**Kick-off: powered elbow exoskeleton for home rehabilitation**

A rehabilitation service wants a powered exoskeleton for the right elbow. Its therapists fit each unit to one patient, who then exercises alone at home. We expect to build 20 a year. Cost matters a great deal: this is a cheap product.

**What it has to do**
- Move a fully limp forearm and hand of 1.76 kg at 45 degrees/s, with 0.8 N m to spare for a stiff elbow.
- Work from 10 to 70 degrees of flexion.
- Sense how much the patient contributes, so that it can follow, assist or stop. Exercises are set from a phone.
- Serve two sessions a day of about 20 minutes, made up of sets with rests between them.

**Fit**
- Upper arms up to 80 mm across and wrists up to 65 mm.
- At least 30 mm of adjustment between elbow and wrist, which must not slip in use.
- No more than 500 g on the arm, without the power supply.
- It must not sit between the arm and the trunk.

**Safety**
- The therapist must be able to narrow the range at either end, in steps of 20 degrees or finer. These limits must hold without power or software.
- The patient must be able to cut the drive with the free hand, even if the software hangs. Letting go of the stop must not restart anything.
- When the drive is cut, the arm must sink gently, and the patient must be able to move out of any position by hand.
- The joint must not trap fingers.

**Surroundings and supply**
- Dry rooms, worn over a sleeve or on skin.
- Mains stays off the body. The service issues a medical adapter of 7.4 V and 7 A with a 5.5 x 2.1 mm barrel plug. Draw no more than 45 W.

Processes and suppliers are open.

The designer's answer:

**What a limp forearm asks of the elbow**

The hardest case is a limp arm held level. I take its whole weight at the wrist support, which I place 156.5 mm from the elbow axis at the shortest setting and 196.5 mm at the longest. That gives 1.76 x 9.81 x 0.1565 = 2.7 N m and 3.4 N m. The moving links add about 0.15 N m, so the joint needs roughly 2.8 to 3.6 N m before any stiffness. I cap the torque at the arm's weight plus 1 N m, and never above 4.5 N m.

A standard-size serial bus servo stalls at 5.9 N m on 7.4 V and 6 A, so it covers that cap. It also reports angle, current and temperature, and accepts torque and speed limits. About 400 degrees/s unloaded leaves 400 x (1 - 3.55 / 5.9) = 160 degrees/s at the heaviest level load, well above 45.

Its continuous rating is only 1.8 N m. A 2:1 belt stage would cure that, but at 4.5 N m a 40 mm pulley pulls its belt with 225 N. That needs a second shaft, its own bearings and another guard. For a cheap, light device I choose direct drive and accept short sets with rests.

A frame on both sides of the arm would spare the servo's shaft its tilting load, but the inner upright would lie against the trunk. Drive and links therefore go on the outer side, and the servo's two ball bearings carry the forearm overhung.

**An upper link that wants to twist**

Two cuffs hold the upper arm, 89 mm apart, the lower one about 58 mm above the axis. With the arm straight and at full length, the wrist cuff carries 4.5 / 0.1965 = 22.9 N. The shoulder cuff then takes 22.9 x (196.5 + 58) / 89 = 65 N, and the arm cuff the sum, 88 N.

These forces act at the limb's middle, about 66 mm from the link, so they twist it with some 4.3 N m. The link is a 20 x 14 mm channel, since the controller board has to lie inside. Left open, its 2.4 mm walls would see over 60 MPa in shear, and printed PETG yields near 50 in tension. So the lid becomes structure: twelve teeth lock it to the walls, each cuff has a tongue in its end, and bulkheads carry the twist to the screw posts.

The link leans 6 degrees toward the wearer, which brings the shoulder end about 12 mm closer to the arm and shortens that cuff's stand-off. The pad seats turn the lean back, so the pads lie along the limb.

Each cuff is a C with a long arm behind the limb and a short one in front, closed by a 20 mm strap with a hook tab. They seat limbs of up to 92, 90 and 76 mm.

**Length that can't creep**

A friction clamp on a plastic tube could slip unnoticed. Instead, a 12 x 6 mm aluminium bar slides in a tunnel in the forearm link, and two M3 screws enter tapped holes 10 mm apart. That gives 40 mm of travel. A loose screw still bars the slide, and a third screw in a blind groove ends it.

At full length 19.5 mm of bar stays engaged. Stalled, the wrist force is 30 N and the moment at the front clamp hole 4.7 N m. The section there is 72 mm³, so the stress is 66 MPa. Aluminium 6061 yields at 240; a PETG bar would fail.

Beyond the bar, a printed holder carries a 10 kg straight-bar load cell, with the wrist cuff on its far end. Whatever the wrist cuff puts on the forearm passes through the cell.

**Ending the travel without software**

A lug on the forearm's hub runs between two 4 mm steel pins, 27 mm off the axis, that allow 0 to 80 degrees. The controller turns back 5 degrees earlier. A stall puts 5.9 / 0.027 = 219 N on a pin. In a 5 mm PETG plate the edge pressure round the pin would reach about 94 MPa, so the pins are pressed into aluminium plate.

Two shoulder screws wait on the plate's rim. Moved into its tapped holes, they end extension at 15, 30 or 45 degrees and flexion at 35, 50 or 65. A rubber buffer in the lug takes the last 4 degrees of extension. A fixed guard shuts in the lug and pins, 0.5 mm off the round hub, so no gap opens and closes there.

The stop button is a latching mushroom in a hand-held case on a coiled cord. Its contact lies in the gate circuit of the servo's power switch, so the button or a broken wire cuts the drive without the processor. Releasing it starts nothing. With the rail off, the board shorts it and the falling arm works against the motor.

**Making twenty a year**

No mould pays at this volume, so the shaped pieces are printed in PETG. The servo mount and forearm link lie flat, which keeps the elbow's torque along their layers. The cuffs stand on edge so that the strands follow the band. The tunnel's roof is bridged the short way. The stop plate is laser-cut, drilled, tapped, reamed and anodised; the bar is sawn from stock, drilled and tapped. Straps, pads and buffer are laser-cut. Servo, horn, cell, button, inlet, Bluetooth module and connectors are bought.

**Leads, assembly and service**

The cell's four wires run along the holder's outer face under tape. A sprung coil of two and a half turns takes up both elbow motion and length setting. The wires join the servo's lead at the mount's tip, run through a channel between servo and stop plate, and enter the upper link, where a cable tie takes any pull.

Assembly starts at the upper link: inserts, mount, servo, stop plate over the leads, horn, forearm link, guard. The bar, cell and wrist cuff go in as one unit. Board and inlet drop into the link together, then come the upper cuffs, lid, pads and straps. For service, two screws free the lid and most of the board lies open; to lift it out, both upper cuffs come off too.

**What holds and what doesn't**

The changes called for below aren't in the model that follows yet, and all of them hold up its release.

- *Limp arm plus 0.8 N m:* to be tested for a stroke, since even a one-way damper drags a little in bending. At the longest setting 4.5 - 3.55 = 0.95 N m is left, of which that drag may take 0.15.
- *45 degrees/s:* met for bending, since even at the 4.5 N m limit 400 x (1 - 4.5 / 5.9) = 95 degrees/s is left; straightening against the damper called for below is to be tested.
- *Sessions in sets:* to be tested. A limp arm exceeds the continuous rating, and I expect sets of two or three minutes. Held level at full length, it heats the motor (3.55 / 1.8)² = 3.9 times as much as the servo can shed, so rests may have to last three times as long as sets. I ask the service whether that suits; if not, a stronger servo or the belt stage is needed. At 55 °C the controller lowers the arm and rests it.
- *10 to 70 degrees:* met, with 5 to 75 under control. At 95 degrees a thick forearm would press on the arm cuff, and fingers would lack room, so the stop stands at 80. The 130 degrees of daily life can't be had with the cuff so close to the elbow.
- *Sensing and phone control:* the load cell provides the sensing; for the phone, the board's controller is a Bluetooth module. Both are to be tested.
- *Limb sizes:* met, at 90 mm for the upper arm and 76 mm for the wrist.
- *Length:* met, 40 mm, held by screws.
- *500 g:* about 0.36 kg estimated on the arm, before damper and thicker pieces; to be weighed.
- *Outer side only:* missed in part. Drive and links lie outside, but the upper cuffs' long arms and straps reach between arm and trunk. The long arms must end behind the limb, and I ask the service whether the straps alone may pass inside it. The straps will then pull the arms' ends inward as well, and how thick the cuffs must be for that has to be worked out.
- *Range limits:* the steps are met, at 15 degrees, and need no power. Each limit screw stands on an M3 thread and is steadied by the guard's roof, so its hold against a stalled servo is to be tested. On the thread alone, 219 N acting 4.1 mm above the plate would bend the 2.39 mm core at about 670 MPa, far past yield. What the shoulder's seat and the roof take off it has to be worked out first, or the screw made thicker.
- *Stop by the free hand:* provided in the wiring; to be tested.
- *Gentle sinking and release by hand:* sinking is missed; both are to be tested with a dummy forearm. I estimate 190 to 240 degrees/s for a limp arm, less what gear friction takes. That is over four times the exercise speed, so a one-way damper must slow the elbow's fall; its size is to be worked out, and the servo will have to straighten the arm against it.
- *Fingers:* to be tested. The guard shuts in the stops. With a bending stop at 95 degrees, plate and guard would reach so far round that the room beside the straight forearm link closed to about 12 mm, and a thick finger could be squeezed there; ISO 13854 asks for 25 mm. So the stop stands at 80 degrees, and lug, pins and guard are turned away from the straight link. A 25 mm finger in the corner between hub and link has its middle 19 + 12.5 = 31.5 mm from the axis, 44 degrees off the link. The plate ends 11.5 mm beyond the lug's last position, which lies 97 degrees off the bent link and 103 off the straight one. From the finger's middle to the plate's end that leaves 31.5 x sin(97 - 44) - 11.5 = 13.7 mm with the arm bent and 15.5 mm with it straight, where 12.5 is needed. The web of the mount that carries the plate comes nearer to the straight link and leaves only about 12.8 mm there, with hardly anything to spare, so it must be set back. Soft flesh between forearm and arm cuff depends on the flexion limit.
- *Supply:* met at the highest torque limit, with about 44.4 x 4.5 / 5.9 = 34 W, but not shown for a stall. The adapter stays off the body, and a stall draws 7.4 x 6 = 44.4 W, just under 45 with the logic. That leaves hardly any margin for a servo above its rated current, so the board must limit it.
- *Dry rooms, sleeve or skin:* met for dry rooms; foam and straps on bare skin are to be tested.
- *Cheap:* not costed; parts, printing and assembly for twenty have to be priced before release.

Some margins are too thin. At the highest torque limit I estimate 23 MPa in the upper link, 26 in the lid's bulkheads and 28 in the arm cuff, against the 21 I allow along the layers, though well under yield. A full stall may crack a lid tooth, so the lid is inspected after one. Nobody checks it at home, so the teeth must be made to bear a stall, and link, bulkheads and arm cuff thickened to stay within 21 MPa; their sizes have to be worked out. Two more points stay open. At full length about 100 N sideways at the wrist bends the bar for good. The stops' reaction passes through the servo's shaft, and they won't bear a healthy arm's full strength. I ask the service what forces its patients can exert; bar, stops and shaft must be sized for them. The printed housing isn't sealed against water.

design.py (build123d, millimetres) builds the pieces and their assembly, and ends with product, the parts list, where each made piece names the folder of its shop programs. Its other words: bodies: what moves as one, the first standing still; joins: how the copies of a body hold; joints: a tree, each at 0 in the pose drawn; after: joints that move first; holds_by: the pair that keeps a setting, or hand, or load; stops: copies that meet at the end of a range; cables: drawn only; order: each copy with the way it comes from, and how far; show: about six seconds of the product at work; stands: false if it is held, hung or bolted down; comes_out: pulls right out; bends: pressed aside as the other moves; in_place: wound, tied or threaded where it sits; carries: the load of its use; yearly: how many are made in a year; spec: the ratings, loads, sizes and flows of such a product; drives: what moves each axis; tools: tool points with their payload. Part 1 of 2:

FILE: design.py
"""Powered elbow exoskeleton for rehabilitation at home: one servo axis, a load cell in the forearm, three strapped cuffs.

Each link is drawn with x along the limb toward the hand, y toward the wearer and z toward the front of the arm.
"""

import math

from build123d import *


AXIS_HEIGHT = 160
UPPER_SLOPE = 31
CRANK = 5  # the upper arm's line, which passes through the elbow axis, against the mount
FLEXION = 49
FLEXION_MAX = 80  # the controller turns back 5 degrees ahead of each stop; at 95 a thick forearm would press on the arm cuff
EXTENSION_LIMITS, FLEXION_LIMITS = (15, 30, 45), (35, 50, 65)  # flexions at which the two limit screws can stop the arm
SLIDE_TRAVEL, SLIDE_STEP = 40, 10

# Common sizes
EDGE = 0.6  # broken edges and lead-ins
PUSH_PLAY, SLIDE_PLAY = 0.2, 0.3  # a side, between printed pieces
CLAMP_PLAY = 0.1  # in all, between jaws that screws draw shut
M3_CLOSE, M3_CLEAR, M4_CLOSE, M5_CLOSE = 3.2, 3.4, 4.3, 5.3  # ISO 273
M3_HEAD_ROOM, M25_SINK, M3_SINK = 6.2, 5.7, 6.9  # counterbore for ISO 4762 and 7380, countersinks for ISO 10642
M4_INSERT, M25_INSERT = 5, 3.5  # holes for heat-set inserts, whose knurls are 0.4 larger

# Servo: standard size, drawn from the underside of its ears, output along z
SERVO_L, SERVO_W = 40.4, 20
SERVO_UP, SERVO_DOWN = 10, 26.7
SERVO_NOSE = 10.1  # output axis to the nearer end of the case
SERVO_MID = SERVO_NOSE - SERVO_L / 2
EAR_SPAN, EAR_T, EAR_HOLE = 54.5, 2.5, 4.4
EAR_PITCH = (49.5, 10)
EYELET_RIM_D, EYELET_RIM_T = 6, 0.4
COLLAR_D, COLLAR_H = 13, 1.2
SPLINE_D, SPLINE_H, SPLINE_TEETH = 5.9, 3.8, 25
SPLINE_TOP = SERVO_UP + COLLAR_H + SPLINE_H
CASE_SCREW_PITCH, CASE_SCREW_D, CASE_SCREW_H, CASE_SCREW_L = (35, 14.6), 4, 1.6, 20
BOOT_L, BOOT_W, BOOT_H = 5, 4, 3.6  # rubber boot of the lead
BOOT_Z = 2.6 - SERVO_DOWN
HORN_D, HORN_T, HORN_WEB, HORN_CIRCLE = 28, 3, 1.2, 20
HORN_BOSS_D, HORN_BOSS_H = 10, 4.6
EAR_Y = -HORN_WEB - SPLINE_TOP  # the hub's outer face is y = 0

# Servo mount
MOUNT_H = 26
MOUNT_OUT, MOUNT_IN = -36.4, -14.8
MOUNT_TIP, MOUNT_HEEL, MOUNT_BACK = 18, -46.5, -54.5
MOUNT_PLAN = [(MOUNT_HEEL, MOUNT_OUT), (MOUNT_TIP, MOUNT_OUT), (MOUNT_TIP, MOUNT_IN), (MOUNT_BACK, MOUNT_IN), (MOUNT_BACK, -26)]
WINDOW_L, WINDOW_W = SERVO_L + 0.5, SERVO_W + 0.5
FORK_GAP = BOOT_W + 0.4
EAR_PILOT, EAR_PILOT_DEPTH = 2.3, 8
BACK_R = 4  # blends at the back and under the keel
FOOT_AT, FOOT_ANGLE = (-72.5, -13), 6  # the upper link leans toward the wearer; the seats of its pads take the lean back
FOOT_TOE, FOOT_RIDGE = -7, (22, -22)  # in the upper link's x and y, as are its other sizes
FOOT_Z, FOOT_RIDGE_Z = (-10, 8), (-7.5, 2.5)
KEYS, KEY_W, KEY_H = ((0.4, 3.6), (20.5, 25)), 11.6, 4.6
FOOT_SCREWS, FOOT_SCREW_Y = (7.5, 16), 3
BARREL_Y, BARREL_D, BARREL_L, BARREL_SLOT = -5.2, 6, 10, 1  # M3 barrel nuts
EYE_AT, EYE_L, EYE_W = (13.5, -29.4), 7.6, 4.4  # ways of the leads through the prongs, set 1 toward the tip to leave the window a wall
EYE_SLIT = 1.6

# Hard stops of the elbow: a lug on the forearm's hub runs between two pins of a fixed plate, under a guard
# Angles are taken in the mount, from its tip toward the front of the arm
LUG_FROM, LUG_R, LUG_W, LUG_T, LUG_FILLET = 172, 30.8, 11.4, 7, 2  # LUG_FROM: its angle with the arm straight; it leaves a 25 mm finger room beside the forearm link at both stops
STOP_R, STOP_D, STOP_L, PIN_PRESS = 27, 4, 12, 0.02
STOP_GAP = 14.5  # between the lug's middle and a pin or limit screw that lies in its seat
PLATE_TOP, PLATE_T, PLATE_IN, PLATE_R, PLATE_OVERRUN = -0.6, 5, 18.5, 33, 11.5
PLATE_CORNER, RIM_CORNER = 4.5, 2.5
PLATE_BACK = PLATE_TOP - PLATE_T
RIM_R, RIM_HOLES_R, RIM_ANGLES = 40, 36, (203, 261)  # the plate's wider part
PLATE_SCREWS = [(RIM_HOLES_R, 221), (22.5, 242), (22.5, 272)]  # radius and angle
GUARD_SCREWS, PARKED = (210, 254), (232, 243)  # on the rim; the limit screws wait there until a patient needs them
PLATE_SCREW_L, GUARD_SCREW_L = 16, 14
GUARD_TOP, GUARD_WALL, GUARD_PLAY, GUARD_END = 9, 1.6, 0.5, 8.8  # GUARD_END: beyond the lug's middle at both ends of its way
LIMIT_L, LIMIT_THREAD, LIMIT_HEAD, LIMIT_HEAD_H = 10, 4, 6, 3  # shoulder screws with M3 threads
KEEL_FROM, KEEL_TO, KEEL_Y, KEEL_Z, KEEL_FLAT = -38, 11, -32.5, -28.5, (-32, 5)  # the web under the mount that carries the plate
LEDGE_Y, LEDGE_Z = -11.4, -15.8  # channel for the leads between keel, plate and servo
SHOULDER_T = 2  # the lug's hard seat toward extension; the buffer lies above it
BUFFER_L, BUFFER_W, BUFFER_T, BUFFER_SQUEEZE = 6, 6, 5, 2  # it takes the last 4 degrees, at whichever stop is set
SOFT_CORNER = 0.5

# Stop button for the free hand: a latching 16 mm mushroom in a case of its own, on a coiled cord
PENDANT_AT = (-74, 238)
CASE_L, CASE_W, CASE_H, CASE_R, CASE_WALL = 52, 38, 30, 10, 2
CAP_T, CAP_SPIGOT, CAP_SCREW_PITCH, CAP_BOSS_D = 3, 2, 29, 7
BUTTON_D, BUTTON_HOLE, BUTTON_NECK_L = 16, 16.2, 9.5  # M16 x 1
BUTTON_COLLAR, BUTTON_COLLAR_H, BUTTON_NUT_H = 20, 5, 4
BUTTON_HEAD, BUTTON_HEAD_H, BUTTON_RISE, BUTTON_TRAVEL, BUTTON_STEM = 30, 14, 27, 4, 13.1
BUTTON_DEEP, BUTTON_COUPLING, BUTTON_BLOCK = 28, 6, (8.8, 17.8)
BUTTON_TAB, BUTTON_TAB_PITCH = (2.8, 0.5, 6), 13.3
CORD_D, CORD_AT = 3.8, (-43.5, -23)  # where the cord leaves the mount's underside
CORD_ROOM, CORD_ROOM_H = (8, 9.6), 15
CORD_EXIT = ((-43, -38.6), (CORD_AT[1], 0), (-1, 3.6))  # passes the cord's plug
BUSH_HOLE, BUSH_FLATS, BUSH_PANEL = 8, 7.3, 1.6  # strain relief bushing at each end of the cord
BUSH_HEAD, BUSH_HEAD_T, BUSH_TAIL = 11, 4.8, 7.2

# Upper link, drawn from the toe of the mount's foot
LINK_FROM, LINK_TO, LINK_T, LINK_H = -91, 28, 14, 20
FLOOR_T, FOOT_PAD_T, END_T = 1.8, 6, 3
CHANNEL_W, BAY_W = 12, 15.2
BAY_FROM, BAY_TO = -62.5, -2
LID_TOP, LID_T, LID_CROWN = 19, 1.6, 13.5
SKIRT_H, SKIRT_T = 5, 0.9
BULKHEAD_SHORT = 2.5  # each of the lid's bulkheads runs into the nearer post, and ends so far from its screw
TEETH_PITCH, TEETH, TOOTH_L, TOOTH_T = 10.6, 6, 5, 1.2  # the lid's teeth, which close the link against twisting
BUNDLE_Y, TIE_X = 7.8, 23.6  # the leads where they enter the link
LID_SCREW_Y = 18
INLET_Y, INLET_D, INLET_NUT_AF, INLET_NUT_T, INLET_L = 7.8, 8, 10, 2, 14.5  # 5.5 x 2.1 barrel socket, M8 x 1 neck

# Cable tie round the leads; its head stops against the link's end wall and takes a pull off the plugs
CABLE_TIE_BUNDLE = 4  # diameter of the bundle that it is drawn round
CABLE_TIE_W = 2.5  # strap width
CABLE_TIE_T = 1  # strap thickness
CABLE_TIE_HEAD_L = 5  # head length, along the strap
CABLE_TIE_HEAD_W = 4.7  # width across the head
CABLE_TIE_HEAD_H = 3.6  # head height, outward from the bundle

# Controller board and its sockets, in the upper link's x
BOARD_FROM, BOARD_SHOULDER, BOARD_TO = -73.5, -62, -3
BOARD_W, BOARD_TAIL_W, BOARD_T, BOARD_Y = 14.6, 11.6, 1.6, 4.8
BOARD_HOLES, BOARD_HOLE_D, BOSS_D = (-53, -17.5), 2.7, 6
SUPPLY_PADS_X, SUPPLY_PITCH, SUPPLY_HOLE_D, SUPPLY_WIRE_D = -41.8, 6, 2.15, 2.2  # wires of 1.5 mm2
SERVO_SOCKET_X, SERVO_SOCKET = -12, (9.9, 12.6, 5.4)  # Micro-Fit 3.0, three ways: row of pins; length, width, height
PEG_X, PEG_D = 4.32, 3  # its locating peg
SIGNAL_SOCKET_X, SIGNAL_SOCKET_L, SIGNAL_SOCKET_H = -47, 2.9, 4.2  # JST SH
RADIO_X, RADIO, RADIO_BASE_T = -29.3, (16, 10, 2.2), 0.8  # Bluetooth module: middle; length, width, height
CELL_SOCKET_Y, STOP_SOCKET_Y = 3, -4.1

# Forearm link and its length setting: a flat bar slides in a tunnel of the link, and the seam lies at the edge of the tape
HUB_D, ARM_H, ARM_T, ARM_TO = 38, 19, 15.6, 44
TUNNEL_FROM, HUB_SCREW_Y = 12, 5
HUB_RIM, HUB_CORE = 2.4, 24  # beside the core, the hub is hollow under its pad
BAR_FROM, BAR_TO, BAR_W, BAR_T, BAR_Y = -15.5, 62, 12, 6, 10
BAR_SCREWS, TRAVEL_X, TRAVEL_DEPTH = (49, 58), -6, 2.3
CLAMP_X, CLAMP_L, WASHER_T = 39, 10, 0.5  # two screws pass the tunnel's floor into a row of tapped holes in the bar
HOLDER_FROM = ARM_TO + PUSH_PLAY
ELBOW_PAD_D, ELBOW_PAD_W, ELBOW_PAD_T, ELBOW_PAD_TO = 36, 16, 3, 43
TAPE_W, TAPE_T, WIRE_D = 18, 0.15, 0.9

# Load cell: 10 kg straight bar, TAL220 pattern
CELL_X, CELL_L, CELL_W = 64, 80, 12.7
CELL_FIXED_HOLES, CELL_LIVE_HOLES = (5, 20), (60, 75)  # M5 at the end with the wires, M4 at the other
CELL_EYE_D, CELL_EYE_PITCH = 10, 7.5
SOCKET_L = 25
POTTING_T, POTTING_FROM = 0.8, 16

# Cuffs. back, z: where the arcs over and under the limb meet; over, under: each arc's radius and the angle at which it ends; wall: the band beside the limb;
# seat: y of the pad's seat; apex, bow: (y, z, radius) of the slack strap's two corners; tail: its free end
# They seat limbs of up to 92, 90 and 76 across, whose middles lie on one line when the arm is straight
CUFF_W, CUFF_TAPER = 29, 1.7
BEAD_D, SLOT_GAP, FLARE_L = 6, 3, 14  # bar for the strap, the slot behind it, and the length over which the band thickens to it
SHOULDER_CUFF = dict(x=-92, back=17, z=17, over=(52, 118), under=(55, 2), wall=2.6, seat=23, apex=(74, 84, 8), bow=(113, 66, 31), tail=9)
ARM_CUFF = dict(x=-3, back=24, z=14, over=(66, 134), under=(54, -20), wall=3.8, seat=31.5, apex=(66, 83, 6), bow=(148, 57, 26), tail=11)
WRIST_CUFF = dict(x=142, back=-0.5, z=18, over=(47, 129), under=(50, -14), wall=2.6, seat=16.5, apex=(40, 79, 5), bow=(90, 45, 38), tail=6)
SADDLE_HOLES, SADDLE_Y = (5, 24), 8.3  # the first is spare
SADDLE_HOLES_UNDER = (7.5, 23)
SADDLE_T, SADDLE_FROM = 4, 3.4
ARM_POCKET, WRIST_POCKET = [(18, -10), (30.5, -10), (27, 0), (25.5, 10), (18, 10)], [(3.5, -6), (15.5, -6), (12.5, 14), (3.5, 14)]  # (y, z) of the hollows behind two pads
ARM_POCKET_L, WRIST_POCKET_L = 26, 22
TONGUE_L = 4  # enters the end of the lid
STRAP_W, STRAP_T, STRAP_LAP = 20, 1.5, 18
TAB_T, TAB_LEAD = 1, 5  # hook tab under the strap's free end; on the slack strap it begins so far ahead of the long arm's bar
PAD_W, PAD_T, PAD_ANGLE, SEAT_R = 23, 4, 36, 60
LID_FROM, LID_TO = SHOULDER_CUFF["x"] + CUFF_W + SLIDE_PLAY, ARM_CUFF["x"] - SLIDE_PLAY

# Frames of the links
UPPER = Pos(0, 0, AXIS_HEIGHT) * Rot(0, UPPER_SLOPE, 0)
FORE = UPPER * Rot(0, CRANK - FLEXION, 0)
FOOT = Rot(0, CRANK, 0) * Pos(*FOOT_AT) * Rot(0, 0, -FOOT_ANGLE)
LINK = UPPER * FOOT
WRIST = Pos(WRIST_CUFF["x"], 0, 0)
INWARD, OUTWARD, DOWNWARD = Rot(-90, 0, 0), Rot(90, 0, 0), Rot(180, 0, 0)  # z turned to +y, -y and -z
SERVO = UPPER * Pos(0, EAR_Y, 0) * INWARD
BOARD = LINK * Pos(0, BOARD_Y, 0) * INWARD
CORD_OUTLET = Pos(*CORD_AT, -MOUNT_H / 2) * Rot(0, 0, 90) * DOWNWARD
PENDANT = Pos(*PENDANT_AT, CASE_H / 2) * INWARD
CAP = PENDANT * Pos(0, 0, -CASE_L - CAP_T) * DOWNWARD
LUG = Rot(0, -LUG_FROM - CRANK, 0)  # in the forearm's frame; x runs out along the lug, z toward flexion
STRAIGHT = LUG * Rot(0, STOP_GAP, 0) * Pos(STOP_R, 0, 0) * Rot(0, -STOP_GAP, 0)  # the stop in the lug's seat toward extension
BUFFER = STRAIGHT * Pos(0, SHOULDER_T, STOP_D / 2 - BUFFER_SQUEEZE) * INWARD * Rot(0, 0, -90)
PLATE = UPPER * Pos(0, PLATE_TOP, 0) * OUTWARD  # its top is z = 0, and its angles are the mount's
INLET = LINK * Pos(LINK_FROM, INLET_Y, 0) * Rot(0, -90, 0)

FROM_BASE = (Align.CENTER, Align.CENTER, Align.MIN)
FROM_TOP = (Align.CENTER, Align.CENTER, Align.MAX)
EAR_HOLES = [(SERVO_MID + i * EAR_PITCH[0] / 2, j * EAR_PITCH[1] / 2) for i in (-1, 1) for j in (-1, 1)]
CASE_SCREWS = [(SERVO_MID + i * CASE_SCREW_PITCH[0] / 2, j * CASE_SCREW_PITCH[1] / 2) for i in (-1, 1) for j in (-1, 1)]
HORN_HOLES = [(place.position.X, place.position.Y) for place in PolarLocations(HORN_CIRCLE / 2, 4, 45)]
CAP_SCREWS = [(side * CAP_SCREW_PITCH / 2, 0) for side in (-1, 1)]
SADDLE_INSERTS = [Pos(cuff["x"] + x, SADDLE_Y, 0) * turn * Pos(0, 0, LINK_H / 2)  # the two on top come first
                  for turn, holes in ((Rot(), SADDLE_HOLES[1:]), (DOWNWARD, SADDLE_HOLES_UNDER)) for cuff in (SHOULDER_CUFF, ARM_CUFF) for x in holes]
BARRELS = [FOOT * Pos(x, BARREL_Y, 0) * turn * Pos(0, 0, BARREL_L / 2) for x, turn in zip(FOOT_SCREWS, (Rot(), DOWNWARD))]
STOP_PINS = [(STOP_R, LUG_FROM - STOP_GAP), (STOP_R, LUG_FROM + FLEXION_MAX + STOP_GAP)]
LIMIT_HOLES = [(STOP_R, LUG_FROM + limit + side * STOP_GAP) for side, limits in ((-1, EXTENSION_LIMITS), (1, FLEXION_LIMITS)) for limit in limits]
GUARD_HOLES, PARKING_HOLES = [[(RIM_HOLES_R, angle) for angle in angles] for angles in (GUARD_SCREWS, PARKED)]
PLATE_TAPS = LIMIT_HOLES + PARKING_HOLES + GUARD_HOLES + PLATE_SCREWS
INDEX_HOLES = [CLAMP_X - SLIDE_STEP * k for k in range(SLIDE_TRAVEL // SLIDE_STEP + 2)]
CLAMP_SEATS = [Pos(x, BAR_Y, -ARM_H / 2) * DOWNWARD for x in INDEX_HOLES[:2]]
TRAVEL_SCREW = Pos(TRAVEL_X, BAR_Y + BAR_T / 2, 0) * INWARD
BAR_SCREW_SEATS = [Pos(x, BAR_Y, -ARM_H / 2) * DOWNWARD for x in BAR_SCREWS]


def polar(radius, angle):
    return Vector(radius, 0).rotate(Axis.Z, angle)


def on_plate(holes, z=0):
    """Places in the stop plate's frame, from radii and angles."""
    return [Pos(polar(*hole)) * Pos(0, 0, z) for hole in holes]


def span(x, y, z):
    """A box between two values on each axis."""
    return Pos(x[0], y[0], z[0]) * Solid.make_box(x[1] - x[0], y[1] - y[0], z[1] - z[0])


def about(size, middle=0):
    return middle - size / 2, middle + size / 2


def across(y):
    """The plane at y, with the link's x and z as its axes; it faces away from the wearer."""
    return Plane.XZ.offset(-y)


def bore(d, depth, mouth=None):
    """A hole down from z = 0, with a 90 degree countersink or lead-in of that diameter."""
    r, rim = d / 2, (mouth or d + EDGE) / 2
    with BuildPart(mode=Mode.PRIVATE) as hole:
        with BuildSketch(Plane.XZ):
            Polygon((0, 0), (0, -depth), (r, -depth), (r, r - rim), (rim, 0), align=None)
        revolve(axis=Axis.Z)
    return hole.part


# Upper arm


def lid_teeth(play):
    with BuildPart(mode=Mode.PRIVATE) as teeth:
        with BuildSketch(across(LINK_T)):
            with Locations(((LID_FROM + LID_TO) / 2, 0)):
                with GridLocations(TEETH_PITCH, BAY_W - 2 * PUSH_PLAY + TOOTH_T, TEETH, 2):
                    Rectangle(TOOTH_L + 2 * play, TOOTH_T + 2 * play)
        extrude(amount=SKIRT_H + 2 * play)
    return teeth.part


def make_upper_link():
    insert_m4, insert_m25, notches = bore(M4_INSERT, (LINK_H - CHANNEL_W) / 2 + 1), bore(M25_INSERT, 3.6), lid_teeth(PUSH_PLAY)
    with BuildPart() as link:
        add(span((LINK_FROM, LINK_TO), (0, LINK_T), about(LINK_H)))
        chamfer(link.edges().filter_by(Axis.X) + link.edges().filter_by(Axis.Z).group_by(Axis.Y)[0], EDGE)

        # The channel for board and leads
        nut_to = LINK_FROM + END_T + INLET_NUT_T + 0.5
        add(span((LINK_FROM + END_T, nut_to), (FLOOR_T, LINK_T), about(INLET_NUT_AF + 2 * PUSH_PLAY)), mode=Mode.SUBTRACT)  # keeps the inlet's nut from turning
        add(span((nut_to, BAY_TO), (FLOOR_T, LINK_T), about(CHANNEL_W)), mode=Mode.SUBTRACT)
        add(span((BAY_FROM, BAY_TO), (FLOOR_T, LINK_T), about(BAY_W)), mode=Mode.SUBTRACT)
        add(span((BAY_TO, LINK_TO - 2), (FOOT_PAD_T, LINK_T), about(CHANNEL_W)), mode=Mode.SUBTRACT)
        add(notches, mode=Mode.SUBTRACT)
        with Locations(*[Pos(x, FLOOR_T, 0) * INWARD for x in BOARD_HOLES]):
            Cylinder(BOSS_D / 2 + 0.25, BOARD_Y - FLOOR_T, align=FROM_BASE)
        with Locations(*[Pos(x, BOARD_Y, 0) * INWARD for x in BOARD_HOLES]):
            add(insert_m25, mode=Mode.SUBTRACT)

        # Open slots in both ends, so that the inlet and the leads lift out with the board
        for x, y, width in ((LINK_FROM, INLET_Y, INLET_D + 2 * PUSH_PLAY), (LINK_TO - END_T, BUNDLE_Y - 1, CABLE_TIE_BUNDLE + 2 * PUSH_PLAY)):
            with BuildSketch(Plane.YZ.offset(x)):
                with Locations((LINK_T, 0)):
                    SlotCenterToCenter(2 * (LINK_T - y), width)
            extrude(amount=END_T, mode=Mode.SUBTRACT)

        # Seats of the mount's keys and screws
        for start, end in KEYS:
            add(span((start - PUSH_PLAY, end + PUSH_PLAY), (0, FOOT_PAD_T), about(KEY_W + 2 * PUSH_PLAY)), mode=Mode.SUBTRACT)
        with Locations(*[Pos(x, FOOT_PAD_T, 0) * INWARD for x in FOOT_SCREWS]):
            CounterBoreHole(M3_CLEAR / 2, M3_HEAD_ROOM / 2, FOOT_PAD_T - FOOT_SCREW_Y, FOOT_PAD_T)
        with Locations(*SADDLE_INSERTS):
            add(insert_m4, mode=Mode.SUBTRACT)
    return link.part


def make_lid():
    rim, crown, board_top, skirt = LINK_H / 2 - EDGE, LID_CROWN / 2, BOARD_Y + BOARD_T, BAY_W - 2 * PUSH_PLAY
    side, roof = CHANNEL_W / 2, LID_TOP - LID_T
    sunk, teeth = bore(2.8, LID_SCREW_Y - board_top, M25_SINK), lid_teeth(0)
    with BuildPart() as lid:
        with BuildSketch(Plane.YZ.offset(LID_FROM)):
            Polygon((LINK_T, -rim), (LINK_T + 1, -rim), (LID_TOP, -crown), (LID_TOP, crown), (LINK_T + 1, rim), (LINK_T, rim), align=None)
        extrude(amount=LID_TO - LID_FROM)
        add(span((BAY_FROM + SLIDE_PLAY, LID_TO), (LINK_T - SKIRT_H, LINK_T), about(skirt)))
        add(span((LID_FROM, LID_TO), (0, LINK_T), about(skirt - 2 * SKIRT_T)), mode=Mode.SUBTRACT)
        add(teeth)
        with BuildSketch(Plane.YZ.offset(LID_FROM)):
            Polygon((LINK_T, -side), (roof - 1, -side), (roof, 1 - side), (roof, side - 1), (roof - 1, side), (LINK_T, side), align=None)
        extrude(amount=LID_TO - LID_FROM, mode=Mode.SUBTRACT)
        for ends in ((LID_FROM + TONGUE_L, BOARD_HOLES[0] - BULKHEAD_SHORT), (BOARD_HOLES[1] + BULKHEAD_SHORT, LID_TO - TONGUE_L)):
            add(span(ends, (LINK_T, roof), about(CHANNEL_W)))  # bulkheads behind the cuffs' tongues, which keep the lid's ends from twisting
        with Locations(*[Pos(x, board_top, 0) * INWARD for x in BOARD_HOLES]):  # posts that clamp the board
            Cylinder(BOSS_D / 2, LID_TOP - board_top, align=FROM_BASE)
        with Locations(*[Pos(x, roof, 0) * INWARD for x in BOARD_HOLES]):
            Cone(BOSS_D / 2, BOSS_D / 2 + 1.2, 2, align=FROM_TOP)
        with Locations(*[Pos(x, LID_SCREW_Y, 0) * INWARD for x in BOARD_HOLES]):
            add(sunk, mode=Mode.SUBTRACT)
            Cylinder(M25_SINK / 2, LID_TOP - LID_SCREW_Y, align=FROM_BASE, mode=Mode.SUBTRACT)
    return lid.part


def board_outline():
    half = [(BOARD_FROM, BOARD_TAIL_W / 2), (BOARD_SHOULDER, BOARD_TAIL_W / 2), (BOARD_SHOULDER + 1.5, BOARD_W / 2), (BOARD_TO, BOARD_W / 2)]
    return [(x, -y) for x, y in half] + half[::-1]


def make_controller_board():
    with BuildPart() as board:
        with BuildSketch():
            Polygon(*board_outline(), align=None)
            with Locations(*[(x, 0) for x in BOARD_HOLES]):
                Circle(BOARD_HOLE_D / 2, mode=Mode.SUBTRACT)
            with Locations(*[(SUPPLY_PADS_X, y) for y in about(SUPPLY_PITCH)]):
                Circle(SUPPLY_HOLE_D / 2, mode=Mode.SUBTRACT)
            with Locations((SERVO_SOCKET_X + PEG_X, 0)):
                Circle(PEG_D / 2, mode=Mode.SUBTRACT)
        extrude(amount=BOARD_T)
    return board.part


def keel():
    """The web under the lower prong; the stop plate is screwed to its top."""
    root, prong = -MOUNT_H / 2, -WINDOW_W / 2
    with BuildPart(mode=Mode.PRIVATE) as web:
        with BuildSketch(across(KEEL_Y)) as side:
            Polygon((KEEL_FROM, root), *[(x, KEEL_Z) for x in KEEL_FLAT], (KEEL_TO, root), (KEEL_TO, prong), (KEEL_FROM, prong), align=None)
            fillet(side.vertices().group_by(Axis.Y)[0], BACK_R)
        extrude(amount=KEEL_Y - PLATE_BACK)
        with BuildSketch(Plane.YZ):  # it rises from the outer face at 45 degrees; the leads lie on its ledge
            Polygon((KEEL_Y, prong), (KEEL_Y, root), (KEEL_Y + root - KEEL_Z, KEEL_Z), (PLATE_BACK, KEEL_Z), (PLATE_BACK, LEDGE_Z), (LEDGE_Y, LEDGE_Z), (LEDGE_Y, prong), align=None)
        extrude(amount=KEEL_FROM, both=True, mode=Mode.INTERSECT)
    return web.part


def mount_foot():
    """The wedge that the upper link is screwed to, thinning toward its ridge; drawn in that link's frame."""
    with BuildPart(mode=Mode.PRIVATE) as foot:
        with BuildSketch():
            Polygon((0, 0), (0, FOOT_TOE), FOOT_RIDGE, (LINK_TO + 2, FOOT_RIDGE[1]), (LINK_TO, 0), align=None)
        extrude(amount=LINK_H, both=True)
        with BuildSketch(Plane.YZ):
            Polygon((FOOT_RIDGE[1], FOOT_RIDGE_Z[0]), (0, FOOT_Z[0]), (0, FOOT_Z[1]), (FOOT_RIDGE[1], FOOT_RIDGE_Z[1]), align=None)
        extrude(amount=2 * LINK_TO, mode=Mode.INTERSECT)
        for start, end in KEYS:  # they take the elbow's torque into the link
            key = span((start, end), (0, KEY_H), about(KEY_W))
            add(key.chamfer(EDGE, None, key.edges().group_by(Axis.Y)[-1]))
    return foot.part


def make_servo_mount():
    prong, window_from, window_to = WINDOW_W / 2, SERVO_MID - WINDOW_L / 2, SERVO_MID + WINDOW_L / 2
    web, foot, outlet = keel(), mount_foot(), bush_hole()
    pilot, sunk = bore(EAR_PILOT, EAR_PILOT_DEPTH), bore(M3_CLEAR, PLATE_SCREW_L, M3_SINK)
    with BuildPart() as mount:
        with BuildSketch() as plan:
            Polygon(*MOUNT_PLAN, align=None)
            fillet([v for v in plan.vertices() if v.X < MOUNT_HEEL and v.Y < MOUNT_IN], BACK_R)
        extrude(amount=MOUNT_H / 2, both=True)
        chamfer(mount.edges().group_by(Axis.Z)[0] + mount.edges().group_by(Axis.Z)[-1], EDGE)
        add(FOOT * span((0, LINK_TO + PUSH_PLAY), (0, LINK_T), about(2 * MOUNT_H)), mode=Mode.SUBTRACT)  # seat of the upper link's end
        add([FOOT * foot, web])
        add(span((2 * MOUNT_BACK, 0), (2 * MOUNT_OUT, MOUNT_OUT), about(MOUNT_H)), mode=Mode.SUBTRACT)  # the outer face is flat
        with Locations(*[UPPER.inverse() * PLATE * place for place in on_plate(PLATE_SCREWS, PLATE_SCREW_L + PUSH_PLAY)]):
            add(sunk, mode=Mode.SUBTRACT)
            Cylinder(M3_SINK / 2, PLATE_SCREW_L, align=FROM_BASE, mode=Mode.SUBTRACT)

        # Window for a standard servo, the seat of its ears, and the fork that its lead passes through
        add(span((window_from, window_to), (MOUNT_OUT, MOUNT_IN), (-prong, prong)), mode=Mode.SUBTRACT)
        add(span((SERVO_MID - EAR_SPAN / 2 - SLIDE_PLAY, MOUNT_TIP), (EAR_Y, MOUNT_IN), (-prong, prong)), mode=Mode.SUBTRACT)
        with BuildSketch(Plane.YZ.offset(window_to)):
            lug_y = MOUNT_OUT + prong - FORK_GAP / 2
            Polygon((MOUNT_OUT, -prong), (lug_y, -FORK_GAP / 2), (EAR_Y, -FORK_GAP / 2), (EAR_Y, FORK_GAP / 2), (lug_y, FORK_GAP / 2), (MOUNT_OUT, prong), align=None)
        extrude(amount=MOUNT_TIP - window_to, mode=Mode.SUBTRACT)
        with Locations(*[Pos(x, EAR_Y, z) * INWARD for x, z in EAR_HOLES]):
            add(pilot, mode=Mode.SUBTRACT)

        # The upper eye passes the load cell's plug; the lower one is slit, so that the servo's lead goes in with its plug on
        with BuildSketch():
            with Locations(EYE_AT):
                SlotOverall(EYE_L, EYE_W, rotation=90)
        extrude(amount=MOUNT_H / 2, mode=Mode.SUBTRACT)
        with BuildSketch():
            with Locations(EYE_AT):
                Circle(EYE_W / 2)
                Rectangle(EYE_SLIT, EYE_AT[1] - MOUNT_OUT, align=(Align.CENTER, Align.MAX))
        extrude(amount=KEEL_Z, mode=Mode.SUBTRACT)

        # Room for the end of the stop button's cord
        with BuildSketch(Plane.XY.offset(BUSH_PANEL - MOUNT_H / 2)):
            with Locations(CORD_AT):
                RectangleRounded(*CORD_ROOM, 2)
        extrude(amount=CORD_ROOM_H, mode=Mode.SUBTRACT)
        add(CORD_OUTLET * outlet, mode=Mode.SUBTRACT)
        add(span(*CORD_EXIT), mode=Mode.SUBTRACT)

        # Fixing to the upper link: one barrel nut goes in from above, the other from below
        with Locations(*[place * Pos(0, 0, -BARREL_L) for place in BARRELS]):
            Cylinder(BARREL_D / 2 + 0.1, MOUNT_H, align=FROM_BASE, mode=Mode.SUBTRACT)
        with Locations(*[FOOT * Pos(x, 0, 0) * INWARD for x in FOOT_SCREWS]):
            Cylinder(M3_CLEAR / 2, -BARREL_Y, align=FROM_TOP, mode=Mode.SUBTRACT)
    return mount.part


# Stop button


def bush_hole():
    """The hole with two flats that a strain relief bushing snaps into."""
    with BuildPart(mode=Mode.PRIVATE) as hole:
        with BuildSketch():
            Circle(BUSH_HOLE / 2)
            Rectangle(BUSH_HOLE, BUSH_FLATS, mode=Mode.INTERSECT)
        extrude(amount=-BUSH_PANEL)
    return hole.part


def make_stop_case():
    """The grip; the button's collar seats on z = 0."""
    pilot = bore(EAR_PILOT, EAR_PILOT_DEPTH)
    with BuildPart() as case:
        with BuildSketch():
            RectangleRounded(CASE_W, CASE_H, CASE_R)
        extrude(amount=-CASE_L)
        chamfer(case.edges().group_by(Axis.Z)[-1], EDGE)
        with BuildSketch(Plane.XY.offset(-CASE_WALL)):
            RectangleRounded(CASE_W - 2 * CASE_WALL, CASE_H - 2 * CASE_WALL, CASE_R - CASE_WALL)
            with Locations(*CAP_SCREWS):
                Circle(CAP_BOSS_D / 2, mode=Mode.SUBTRACT)
        extrude(amount=-CASE_L, mode=Mode.SUBTRACT)
        Hole(BUTTON_HOLE / 2, CASE_WALL)
        with Locations(*[Pos(x, y, -CASE_L) * DOWNWARD for x, y in CAP_SCREWS]):
            add(pilot, mode=Mode.SUBTRACT)
    return case.part


def make_stop_cap():
    """It closes the grip; its outer face is z = 0."""
    outlet, inset = bush_hole(), CASE_WALL + PUSH_PLAY
    with BuildPart() as cap:
        with BuildSketch():
            RectangleRounded(CASE_W, CASE_H, CASE_R)
        extrude(amount=-CAP_T)
        chamfer(cap.edges().group_by(Axis.Z)[-1], EDGE)
        with BuildSketch(Plane.XY.offset(-CAP_T)):
            RectangleRounded(CASE_W - 2 * inset, CASE_H - 2 * inset, CASE_R - inset)
            with Locations(*CAP_SCREWS):
                Circle(CAP_BOSS_D / 2 + PUSH_PLAY, mode=Mode.SUBTRACT)
        extrude(amount=-CAP_SPIGOT)
        with Locations((0, 0, -BUSH_PANEL)):
            Cylinder(BUSH_HEAD - 2, CAP_T + CAP_SPIGOT, align=FROM_TOP, mode=Mode.SUBTRACT)
        add(outlet, mode=Mode.SUBTRACT)
        with Locations(*CAP_SCREWS):
            Hole(M3_CLOSE / 2, CAP_T)
    return cap.part


# Stops of the elbow


def sector(radius, start, end):
    with BuildSketch(mode=Mode.PRIVATE) as slice_:
        Circle(radius)
        Polygon((0, 0), *[polar(3 * radius, angle) for angle in (start, (start + end) / 2, end)], align=None, mode=Mode.INTERSECT)
    return slice_.sketch


def lug_way(radius, beyond):
    """The sector that the lug's middle sweeps, carried on at both ends by a strip of that width."""
    swept = sector(radius, LUG_FROM, LUG_FROM + FLEXION_MAX)
    with BuildSketch(mode=Mode.PRIVATE) as sweep_plan:
        add(swept)
        Rectangle(radius, beyond, LUG_FROM, align=(Align.MIN, Align.MAX))
        Rectangle(radius, beyond, LUG_FROM + FLEXION_MAX, align=(Align.MIN, Align.MIN))
        Circle(radius, mode=Mode.INTERSECT)
    return sweep_plan.sketch


def stop_plate_outline():
    arc, rim = lug_way(PLATE_R, PLATE_OVERRUN), sector(RIM_R, *RIM_ANGLES)
    with BuildSketch(mode=Mode.PRIVATE) as outline:
        add(arc)
        Circle(PLATE_IN, mode=Mode.SUBTRACT)
        fillet(outline.vertices(), PLATE_CORNER)
        add(rim)
        Circle(PLATE_IN, mode=Mode.SUBTRACT)
        fillet([v for v in outline.vertices() if rim.distance_to(v) < EDGE and Vector(v).length > STOP_R], RIM_CORNER)
    return outline.sketch


def make_stop_plate():
    """Its top is z = 0, and the mount lies toward +z."""
    outline = stop_plate_outline()
    with BuildPart() as plate:
        with BuildSketch():
            add(outline)
        extrude(amount=PLATE_T)
        with Locations(*on_plate(PLATE_TAPS, PLATE_T)):
            Hole(1.5)  # M3
        with Locations(*on_plate(STOP_PINS, PLATE_T)):
            Hole((STOP_D - PIN_PRESS) / 2)
    return plate.part


def make_stop_guard():
    """It shuts the lug in against the plate, in whose frame it is drawn; its roof steadies the limit screws."""
    height, pin_r, ear_r = GUARD_TOP - PLATE_TOP, STOP_D / 2 + PUSH_PLAY, M3_CLOSE / 2 + 2
    shell, room = lug_way(PLATE_R, GUARD_END), lug_way(PLATE_R - GUARD_WALL, GUARD_END - GUARD_WALL)
    with BuildPart() as guard:
        with BuildSketch() as plan:
            add(shell)
            with Locations(*on_plate(STOP_PINS)):  # the end walls go round the pins
                Circle(pin_r + GUARD_WALL)
            for radius, angle in GUARD_HOLES:
                SlotCenterPoint(polar(PLATE_R, angle), polar(radius, angle), 2 * ear_r)
            Circle(HUB_D / 2 + GUARD_PLAY, mode=Mode.SUBTRACT)
            fillet(plan.vertices(), GUARD_WALL / 2)
        extrude(amount=-height)
        chamfer(guard.edges().group_by(Axis.Z)[0], EDGE)
        with BuildSketch():
            add(room)
            with Locations(*on_plate(STOP_PINS)):
                Circle(pin_r)
        extrude(amount=GUARD_WALL - height, mode=Mode.SUBTRACT)
        with Locations(*on_plate(LIMIT_HOLES)):
            Hole(pin_r)
        with Locations(*on_plate(GUARD_HOLES)):
            Hole(M3_CLOSE / 2)
    return guard.part


# Forearm


def bar_way(start, end, y, z):
    """The room for the slide bar, with a lead-in at x = end."""
    with BuildPart(mode=Mode.PRIVATE) as room:
        with BuildSketch(Plane.YZ.offset(end)) as mouth:
            with Locations((y[0], z[0])):
                Rectangle(y[1] - y[0], z[1] - z[0], align=(Align.MIN, Align.MIN))
        extrude(amount=start - end)
        extrude(offset(mouth.sketch, EDGE, kind=Kind.INTERSECTION, mode=Mode.PRIVATE), amount=math.copysign(EDGE, start - end), taper=45)
    return room.part


BAR_ROOM_Y = BAR_Y - BAR_T / 2 - PUSH_PLAY, BAR_Y + BAR_T / 2 + SLIDE_PLAY


def make_forearm_link():
    tunnel = bar_way(BAR_FROM - SLIDE_PLAY, ARM_TO, BAR_ROOM_Y, (-BAR_W / 2, BAR_W / 2 + SLIDE_PLAY))  # the bar is drawn down on to its floor
    with BuildPart() as arm:
        with BuildSketch(across(0)) as plan:
            Circle(HUB_D / 2)
            Rectangle(ARM_TO, ARM_H, align=(Align.MIN, Align.CENTER))
            fillet([v for v in plan.vertices() if 0 < v.X < HUB_D / 2], 5)
        extrude(amount=-ARM_T)
        chamfer([e for side in (0, -1) for e in arm.edges().group_by(Axis.Y)[side] if e.center().X < ARM_TO - 1], EDGE)

        # The lug, with a round seat for the stops in each flank and the buffer's pocket
        with BuildSketch(Plane(LUG * across(0).location)) as plan:
            Circle(HUB_D / 2 - EDGE)
            Rectangle(LUG_R, LUG_W, align=(Align.MIN, Align.CENTER))
            fillet([v for v in plan.vertices() if 0 < v.X < HUB_D / 2], LUG_FILLET)
            Circle(LUG_R, mode=Mode.INTERSECT)
            with Locations(*[polar(STOP_R, side * (STOP_GAP + math.degrees(PUSH_PLAY / STOP_R))) for side in (-1, 1)]):
                Circle(STOP_D / 2 + PUSH_PLAY, mode=Mode.SUBTRACT)
        extrude(amount=-LUG_T)
        add(BUFFER * span((-BUFFER_L, BUFFER_L), (-BUFFER_W / 2 - PUSH_PLAY, BUFFER_W), (0, LUG_T)), mode=Mode.SUBTRACT)

        # Tunnel for the bar, with the groove that ends its travel and the holes of the clamp screws underneath
        add(tunnel, mode=Mode.SUBTRACT)
        add(span((BAR_FROM - SLIDE_PLAY, TUNNEL_FROM), (BAR_Y, ARM_T), (-BAR_W / 2, BAR_W / 2 + SLIDE_PLAY)), mode=Mode.SUBTRACT)  # open under the pad, over the screws
        with BuildSketch(across(BAR_Y - BAR_T / 2)):
            with Locations((TRAVEL_X + SLIDE_TRAVEL / 2, 0)):
                SlotOverall(SLIDE_TRAVEL + 3, M3_CLEAR + PUSH_PLAY)  # its ends meet the M3 screw
        extrude(amount=TRAVEL_DEPTH, mode=Mode.SUBTRACT)
        with Locations(*CLAMP_SEATS):
            Hole(M3_CLEAR / 2, ARM_H / 2)

        with BuildSketch(across(ARM_T)) as hollows:
            Circle(HUB_D / 2 - HUB_RIM)
            Rectangle(HUB_D, HUB_CORE, mode=Mode.SUBTRACT)
            fillet(hollows.vertices(), EDGE)
        extrude(amount=ARM_T - HUB_RIM, mode=Mode.SUBTRACT)

        # Four M3 on the horn's 20 mm circle, and a pocket that centres on the head of its screw
        with Locations(INWARD):
            Cylinder(3, HORN_T, align=FROM_BASE, mode=Mode.SUBTRACT)
        with Locations(*[INWARD * Pos(x, y, ARM_T) for x, y in HORN_HOLES]):
            CounterBoreHole(M3_CLOSE / 2, M3_HEAD_ROOM / 2, ARM_T - HUB_SCREW_Y)
    return arm.part


def make_buffer():
    with BuildPart() as buffer:
        with BuildSketch():
            RectangleRounded(BUFFER_L, BUFFER_W, SOFT_CORNER, align=(Align.MIN, Align.CENTER))
        extrude(amount=BUFFER_T)
    return buffer.part


def make_slide_bar():
    """Flat bar 12 x 6, tapped M3 for the holder's two screws, for the clamp screws at each length, and for the screw that ends its travel."""
    sunk = bore(3, BAR_T, M3_SINK)
    with BuildPart() as bar:
        add(span((BAR_FROM, BAR_TO), about(BAR_T, BAR_Y), about(BAR_W)))
        with Locations(*[(x, BAR_Y, BAR_W / 2) for x in (*BAR_SCREWS, *INDEX_HOLES)]):
            Hole(1.5)
        with Locations(TRAVEL_SCREW):
            add(sunk, mode=Mode.SUBTRACT)
    return bar.part


def cell_socket(start, end, holes, d):
    """The room for one end of the load cell between two lips. One screw clamps it from above, the other from below."""
    with BuildPart(mode=Mode.PRIVATE) as room:
        add(span((start, end), (-ARM_T, CELL_W + PUSH_PLAY), (-CELL_W / 2 - CLAMP_PLAY, CELL_W / 2)))
        with Locations(*[(CELL_X + x, CELL_W / 2, 0) for x in holes]):
            Cylinder(d / 2, ARM_H / 2, align=FROM_BASE)
        with Locations((CELL_X + holes[0], CELL_W / 2, 0)):
            Cylinder(d / 2, ARM_H / 2, align=FROM_TOP)
    return room.part


def make_cell_holder():
    """It carries the line of the link on, from the slide bar to the load cell's fixed end."""
    end = CELL_X + SOCKET_L
    seat = bar_way(BAR_TO, HOLDER_FROM, BAR_ROOM_Y, (-BAR_W / 2, BAR_W / 2 + PUSH_PLAY))
    socket, sunk = cell_socket(CELL_X - PUSH_PLAY, end, CELL_FIXED_HOLES, M5_CLOSE), bore(M3_CLOSE, (ARM_H - BAR_W) / 2, M3_SINK)
    with BuildPart() as holder:
        add(span((HOLDER_FROM, end), (0, ARM_T), about(ARM_H)))
        chamfer(holder.edges().filter_by(Axis.X), EDGE)
        add([seat, socket], mode=Mode.SUBTRACT)
        with Locations(*BAR_SCREW_SEATS):
            add(sunk, mode=Mode.SUBTRACT)
    return holder.part


def make_elbow_pad():
    """It covers the hub and the link on the wearer's side."""
    with BuildPart() as pad:
        with BuildSketch():
            Circle(ELBOW_PAD_D / 2)
            with Locations((ELBOW_PAD_TO / 2, 0)):
                SlotOverall(ELBOW_PAD_TO, ELBOW_PAD_W)
        extrude(amount=ELBOW_PAD_T)
    return pad.part


# Cuffs, pads and straps


def cuff_arcs(cuff, inset, shift):
    """The arcs over and under the limb, which meet at the cuff's back."""
    (over_r, over_end), (under_r, under_end) = cuff["over"], cuff["under"]
    y, z = cuff["back"] + shift, cuff["z"]
    return (CenterArc((y + over_r, z), over_r - inset, over_end, 180 - over_end),
            CenterArc((y + under_r, z), under_r - inset, 180, 180 + under_end))


def cuff_beads(cuff, back=0):
    """Centres of the round bars at the ends of the short and the long arm, or the points so far back along the band."""
    over, under = cuff_arcs(cuff, (cuff["wall"] + CUFF_TAPER) / 2, CUFF_TAPER / 2)
    return over @ (back / over.length), under @ (1 - back / under.length)


def cuff_band(cuff):
    """A C-shaped band along x, thick at the back and thin at the tips, with a strap slot behind the bar at each tip."""
    outer, inner = cuff_arcs(cuff, 0, 0), cuff_arcs(cuff, cuff["wall"] + CUFF_TAPER, CUFF_TAPER)
    beads, roots = cuff_beads(cuff), cuff_beads(cuff, FLARE_L)
    with BuildPart(mode=Mode.PRIVATE) as band:
        with BuildSketch(Plane.YZ):
            with BuildLine():
                add([*outer, *inner])
                Line(outer[0] @ 0, inner[0] @ 0)
                Line(outer[1] @ 1, inner[1] @ 1)
            make_face()
        extrude(amount=CUFF_W)
        chamfer(band.edges().filter_by(GeomType.CIRCLE), EDGE)
        with BuildSketch(Plane.YZ):
            for bead, root in zip(beads, roots):
                out = (root - bead).normalized().rotate(Axis.Z, 90)
                wide, narrow = out * (BEAD_D / 2 - 0.1), out * (cuff["wall"] / 2 - 0.1)
                Polygon(bead + wide, bead - wide, root - narrow, root + narrow, align=None)
        extrude(amount=CUFF_W)
        with BuildSketch(Plane.YZ.offset(CUFF_W / 2)):
            with Locations(*beads):
                Circle(BEAD_D / 2 + SLOT_GAP)
        extrude(amount=STRAP_W / 2 + 1, both=True, mode=Mode.SUBTRACT)
        with BuildSketch(Plane.YZ):
            with Locations(*beads):
                Circle(BEAD_D / 2)
        extrude(amount=CUFF_W)
    return band.part


def pad_place(cuff, lean=0):
    """The axis of a pad's curve. On the upper link it is turned back by that link's lean, so that the pad lies along the limb."""
    return Pos(CUFF_W / 2, cuff["seat"], cuff["z"]) * Rot(0, 0, lean) * Pos(0, SEAT_R, 0)


def pad_seat(cuff, top, width):
    """The filling at the back of a band, up to the height top, that the pad's seat is cut from."""
    middle = cuff_arcs(cuff, cuff["wall"], 0)
    with BuildPart(mode=Mode.PRIVATE) as seat:
        with BuildSketch(Plane.YZ.offset(CUFF_W)):
            with BuildLine():
                add(middle)
                Line(middle[0] @ 0, middle[1] @ 1)
            make_face()
            with Locations((cuff["seat"], top)):
                Rectangle(SEAT_R, 2 * SEAT_R, align=(Align.CENTER, Align.MAX), mode=Mode.INTERSECT)
        extrude(amount=width, dir=(-1, 0, 0))
    return seat.part


def upper_cuff(cuff, tongue_from):
    """A band on a saddle that straddles the upper link; its tongue hands the cuff's twist on to the lid."""
    band, seat = cuff_band(cuff), pad_seat(cuff, cuff["z"] + polar(SEAT_R, PAD_ANGLE / 2).Y + EDGE, CUFF_W)
    tongue = span((tongue_from, tongue_from + TONGUE_L), (LINK_T + PUSH_PLAY, LID_TOP - LID_T - PUSH_PLAY), about(CHANNEL_W - 2 * PUSH_PLAY))
    top, bottom = LINK_H / 2 + SADDLE_T, -LINK_H / 2 - CLAMP_PLAY - SADDLE_T
    reach = cuff["back"] + SADDLE_T
    with BuildPart() as part:
        add(seat)
        with BuildSketch(Plane.YZ):
            Polygon((SADDLE_FROM, top - EDGE), (SADDLE_FROM, bottom + 2.2), (SADDLE_FROM + 2.2, bottom), (reach + 2 * SADDLE_T, bottom),
                    (reach, 0), (reach, top), (SADDLE_FROM + EDGE, top), align=None)
        extrude(amount=CUFF_W)
        with Locations(pad_place(cuff, FOOT_ANGLE)):
            Cylinder(SEAT_R, 2 * CUFF_W, rotation=(0, 90, 0), mode=Mode.SUBTRACT)
        add(band)
        add(span((0, CUFF_W), (0, LINK_T + PUSH_PLAY), (bottom + SADDLE_T, LINK_H / 2)), mode=Mode.SUBTRACT)
        with Locations(*[(x, SADDLE_Y, top) for x in SADDLE_HOLES], *[(x, SADDLE_Y, bottom + SADDLE_T) for x in SADDLE_HOLES_UNDER]):
            Cylinder(M4_CLOSE / 2, SADDLE_T, align=FROM_TOP, mode=Mode.SUBTRACT)
        add(tongue.chamfer(1, None, tongue.edges().filter_by(Axis.X).group_by(Axis.Y)[-1]))
    return part.part


def cuff_pocket(corners, x, length):
    with BuildPart(mode=Mode.PRIVATE) as pocket:
        with BuildSketch(Plane.YZ.offset(x)) as section:
            Polygon(*corners, align=None)
            fillet(section.vertices(), 2)
        extrude(amount=length)
    return pocket.part


def make_shoulder_cuff():
    return upper_cuff(SHOULDER_CUFF, CUFF_W)

def make_arm_cuff():
    solid, pocket = upper_cuff(ARM_CUFF, -TONGUE_L), cuff_pocket(ARM_POCKET, 0, ARM_POCKET_L)
    with BuildPart() as cuff:
        add(solid)
        add(pocket, mode=Mode.SUBTRACT)
    return cuff.part


def make_wrist_cuff():
    """The band is flattened in line with the block that takes the load cell."""
    band, seat, start = cuff_band(WRIST_CUFF), pad_seat(WRIST_CUFF, WRIST_CUFF["z"], (CUFF_W + PAD_W) / 2), CELL_X + CELL_L - SOCKET_L
    block, socket = span((start, WRIST_CUFF["x"] + CUFF_W), (0, ARM_T), about(ARM_H)), cell_socket(start, CELL_X + CELL_L + PUSH_PLAY, CELL_LIVE_HOLES, M4_CLOSE)
    pocket = cuff_pocket(WRIST_POCKET, CUFF_W, -WRIST_POCKET_L)
    with BuildPart() as cuff:
        add(seat)
        with Locations(pad_place(WRIST_CUFF)):
            Cylinder(SEAT_R, 2 * CUFF_W, rotation=(0, 90, 0), mode=Mode.SUBTRACT)
        add(band)
        add(span((0, CUFF_W), (-ARM_T, 0), about(2 * SEAT_R)), mode=Mode.SUBTRACT)
        with Locations(WRIST.inverse()):
            add(block.chamfer(EDGE, None, block.edges().filter_by(Axis.X)))
            add(socket, mode=Mode.SUBTRACT)
            with Locations((CELL_X + CELL_LIVE_HOLES[1], CELL_W / 2, ARM_H / 2)):  # room for the screw's head and the driver
                Cylinder(4.2, 2 * CUFF_W, align=FROM_BASE, mode=Mode.SUBTRACT)
        add(pocket, mode=Mode.SUBTRACT)
    return cuff.part


def make_pad():
    with BuildPart() as pad:
        with BuildSketch(Plane.YZ):
            Circle(SEAT_R)
            Circle(SEAT_R - PAD_T, mode=Mode.SUBTRACT)
            Polygon((0, 0), polar(2 * SEAT_R, 180 - PAD_ANGLE / 2), polar(2 * SEAT_R, 180 + PAD_ANGLE / 2), align=None, mode=Mode.INTERSECT)
        extrude(amount=PAD_W / 2, both=True)
    return pad.part


def tangent(a, b):
    """The straight from one curve to the next, each (centre, radius), radius positive for a left turn: its start, end and direction."""
    gap = b[0] - a[0]
    way = gap.normalized().rotate(Axis.Z, -math.degrees(math.asin((b[1] - a[1]) / gap.length)))
    left = way.rotate(Axis.Z, 90)
    return a[0] - left * a[1], b[0] - left * b[1], way


def rounded_corner(before, corner, after, radius):
    """The right-hand curve of that radius in a corner."""
    a, b = (before - corner).normalized(), (after - corner).normalized()
    return corner + (a + b) * radius / abs(a.cross(b).Z), -radius


def strap_runs(cuff):
    """The middle lines of a strap and of its hook tab, each as straights (start, end, direction) and the curves between them (centre, radius).

    The strap begins as an eye sewn round the short arm's bar, arches over the limb with its loops outward, goes round the long arm's bar and back over itself.
    The tab is sewn to the loop side of its free end, and hooks into the arch. It reaches back round the bar, so that it still lies on the arch when the strap is drawn tight.
    """
    over, under = cuff_beads(cuff)
    wrap, layer, ease = (BEAD_D + STRAP_T) / 2 + 0.02, STRAP_T + 0.05, 4
    lift = layer + TAB_T
    tab_wrap = wrap + (TAB_T - STRAP_T + lift) / 2  # the tab lies between strap and bar
    corners = [over, Vector(cuff["apex"][:2]), Vector(cuff["bow"][:2]), under]
    apex, bow = rounded_corner(*corners[:3], cuff["apex"][2]), rounded_corner(*corners[1:], cuff["bow"][2])
    rise, _, up = tangent((over, -wrap), apex)
    leave, _, on = tangent(apex, bow)
    _, land, down = tangent(bow, (under, tab_wrap))
    tail, out, side = leave - on * cuff["tail"], on.rotate(Axis.Z, 90), down.rotate(Axis.Z, 90)
    loop = [
        (leave + on * STRAP_LAP - out * layer, 0),
        (apex[0], -apex[1] - layer),
        (rise + up * 11 - up.rotate(Axis.Z, 90) * (layer + ease), ease),
        (over, -wrap), apex, bow, (under, tab_wrap),
        (land - down * 11 + side * (lift + ease), -ease),
        (bow[0], lift - bow[1]),
        (tail + out * lift, 0),
    ]
    hook = [(land - down * TAB_LEAD + side * lift / 2, 0), *[(centre, radius - lift / 2) for centre, radius in loop[-4:-1]], (tail + out * lift / 2, 0)]
    return [([tangent(a, b) for a, b in zip(curves, curves[1:])], curves[1:-1]) for curves in (loop, hook)]


def turn_angle(before, after, radius):
    """Degrees that a curve turns between two straights, positive to the left."""
    angle = math.degrees(math.atan2(before.cross(after).Z, before.dot(after)))
    return math.copysign(math.copysign(1, radius) * angle % 360, radius)


def webbing(run, thickness):
    straights, _ = run
    with BuildPart() as part:
        with BuildSketch(Plane.YZ):
            with BuildLine():
                sides = [[[p + way.rotate(Axis.Z, 90) * side * thickness / 2 for p in (a, b)] for a, b, way in straights] for side in (-1, 1)]
                for side in sides:
                    for a, b in side:
                        Line(a, b)
                    for (_, a), (b, _), (_, _, way) in zip(side, side[1:], straights):
                        TangentArc(a, b, tangent=way)
                Line(sides[0][0][0], sides[1][0][0])
                Line(sides[0][-1][1], sides[1][-1][1])
            make_face()
        extrude(amount=STRAP_W / 2, both=True)
    return part.part


def make_shoulder_strap():
    return webbing(strap_runs(SHOULDER_CUFF)[0], STRAP_T)


def make_arm_strap():
    return webbing(strap_runs(ARM_CUFF)[0], STRAP_T)


def make_wrist_strap():
    return webbing(strap_runs(WRIST_CUFF)[0], STRAP_T)


def make_shoulder_tab():
    return webbing(strap_runs(SHOULDER_CUFF)[1], TAB_T)


def make_arm_tab():
    return webbing(strap_runs(ARM_CUFF)[1], TAB_T)


def make_wrist_tab():
    return webbing(strap_runs(WRIST_CUFF)[1], TAB_T)


# Bought units


def make_servo_case():
    with BuildPart() as case:
        with BuildSketch(Plane.XY.offset(-SERVO_DOWN)):
            with Locations((SERVO_MID, 0)):
                RectangleRounded(SERVO_L, SERVO_W, 1)
        extrude(amount=SERVO_DOWN + SERVO_UP)
        chamfer(case.edges().group_by(Axis.Z)[0], 0.4)
        with BuildSketch(Plane.XZ):  # the gear cover falls away over the motor
            back = SERVO_MID - SERVO_L / 2
            Polygon((back, SERVO_UP - 4), (back + 5, SERVO_UP), (back, SERVO_UP), align=None)
        extrude(amount=SERVO_W, both=True, mode=Mode.SUBTRACT)
        with BuildSketch(Plane.XY.offset(-3), Plane.XY.offset(5 - SERVO_DOWN)):  # seams of cover, shell and floor
            with Locations((SERVO_MID, 0)):
                Rectangle(SERVO_L + 1, SERVO_W + 1)
                RectangleRounded(SERVO_L - 0.5, SERVO_W - 0.5, 1, mode=Mode.SUBTRACT)
        extrude(amount=0.25, mode=Mode.SUBTRACT)
        with BuildSketch():
            with Locations((SERVO_MID, 0)):
                RectangleRounded(EAR_SPAN, SERVO_W, 1.6)
            with Locations(*EAR_HOLES):
                Circle(EAR_HOLE / 2, mode=Mode.SUBTRACT)
        extrude(amount=EAR_T)
        with BuildSketch(Plane.XY.offset(SERVO_UP)):
            Circle(COLLAR_D / 2)
            with Locations((-8, 0)):
                Circle(5)
        extrude(amount=COLLAR_H)
        with Locations((0, 0, SERVO_UP + COLLAR_H)):
            Hole(SPLINE_D / 2 + 0.05, 4)
        with Locations(*[Pos(x, y, -SERVO_DOWN) * DOWNWARD for x, y in CASE_SCREWS]):
            CounterBoreHole(1, CASE_SCREW_D / 2 + 0.1, CASE_SCREW_H, CASE_SCREW_H + CASE_SCREW_L + 2)  # M2
        add(span((SERVO_NOSE, SERVO_NOSE + BOOT_L), about(BOOT_W), about(BOOT_H, BOOT_Z)))
    return case.part


def spline(play=0):
    """The 25-tooth servo spline."""
    with BuildSketch(mode=Mode.PRIVATE) as teeth:
        Polygon(*[polar(SPLINE_D / 2 + play - 0.3 * (k % 2), 180 * k / SPLINE_TEETH) for k in range(2 * SPLINE_TEETH)], align=None)
    return teeth.sketch


def make_servo_output():
    teeth = spline()
    with BuildPart() as output:
        with Locations((0, 0, SERVO_UP + COLLAR_H)):
            Cylinder(SPLINE_D / 2, 3.95, align=FROM_TOP)
        with BuildSketch(Plane.XY.offset(SERVO_UP + COLLAR_H)):
            add(teeth)
        extrude(amount=SPLINE_H)
        with Locations((0, 0, SPLINE_TOP)):
            Hole(1.5, 6.5)  # M3
    return output.part


def make_horn():
    """Its back is z = 0."""
    teeth = spline(0.03)
    with BuildPart() as horn:
        Cylinder(HORN_D / 2, HORN_T, align=FROM_TOP)
        chamfer(horn.edges().group_by(Axis.Z)[0], 0.4)
        Cylinder(HORN_BOSS_D / 2, HORN_BOSS_H, align=FROM_TOP)
        with BuildSketch(Plane.XY.offset(-HORN_WEB)):
            add(teeth)
        extrude(amount=-HORN_BOSS_H, mode=Mode.SUBTRACT)
        Hole(1.6)
        with Locations(*HORN_HOLES):
            Hole(1.5)  # M3
    return horn.part


def make_load_cell():
    with BuildPart() as cell:
        add(span((0, CELL_L), (0, CELL_W), about(CELL_W)))
        with BuildSketch(across(0)):
            with Locations((CELL_L / 2, 0)):
                with GridLocations(CELL_EYE_PITCH, 0, 2, 1):
                    Circle(CELL_EYE_D / 2)
        extrude(amount=-CELL_W, mode=Mode.SUBTRACT)
        with Locations(*[(x, CELL_W / 2, CELL_W / 2) for x in CELL_FIXED_HOLES]):
            Hole(2.5)  # M5
        with Locations(*[(x, CELL_W / 2, CELL_W / 2) for x in CELL_LIVE_HOLES]):
            Hole(2)  # M4
    return cell.part


def make_cell_potting():
    """Silicone over the strain gauges and the root of the wires."""
    with BuildPart() as potting:
        add(span((SOCKET_L + 4, CELL_L / 2 + 7), (0, CELL_W), about(CELL_W + 2 * POTTING_T)))
        add(span((SOCKET_L + 1.5, SOCKET_L + 6), (-POTTING_T, 1), about(CELL_W + 2 * POTTING_T)))
        add(span((POTTING_FROM, SOCKET_L + 6), (-POTTING_T, 1), about(CELL_W - 2)))
        add(span((0, CELL_L), (0, CELL_W), about(CELL_W)), mode=Mode.SUBTRACT)
    return potting.part
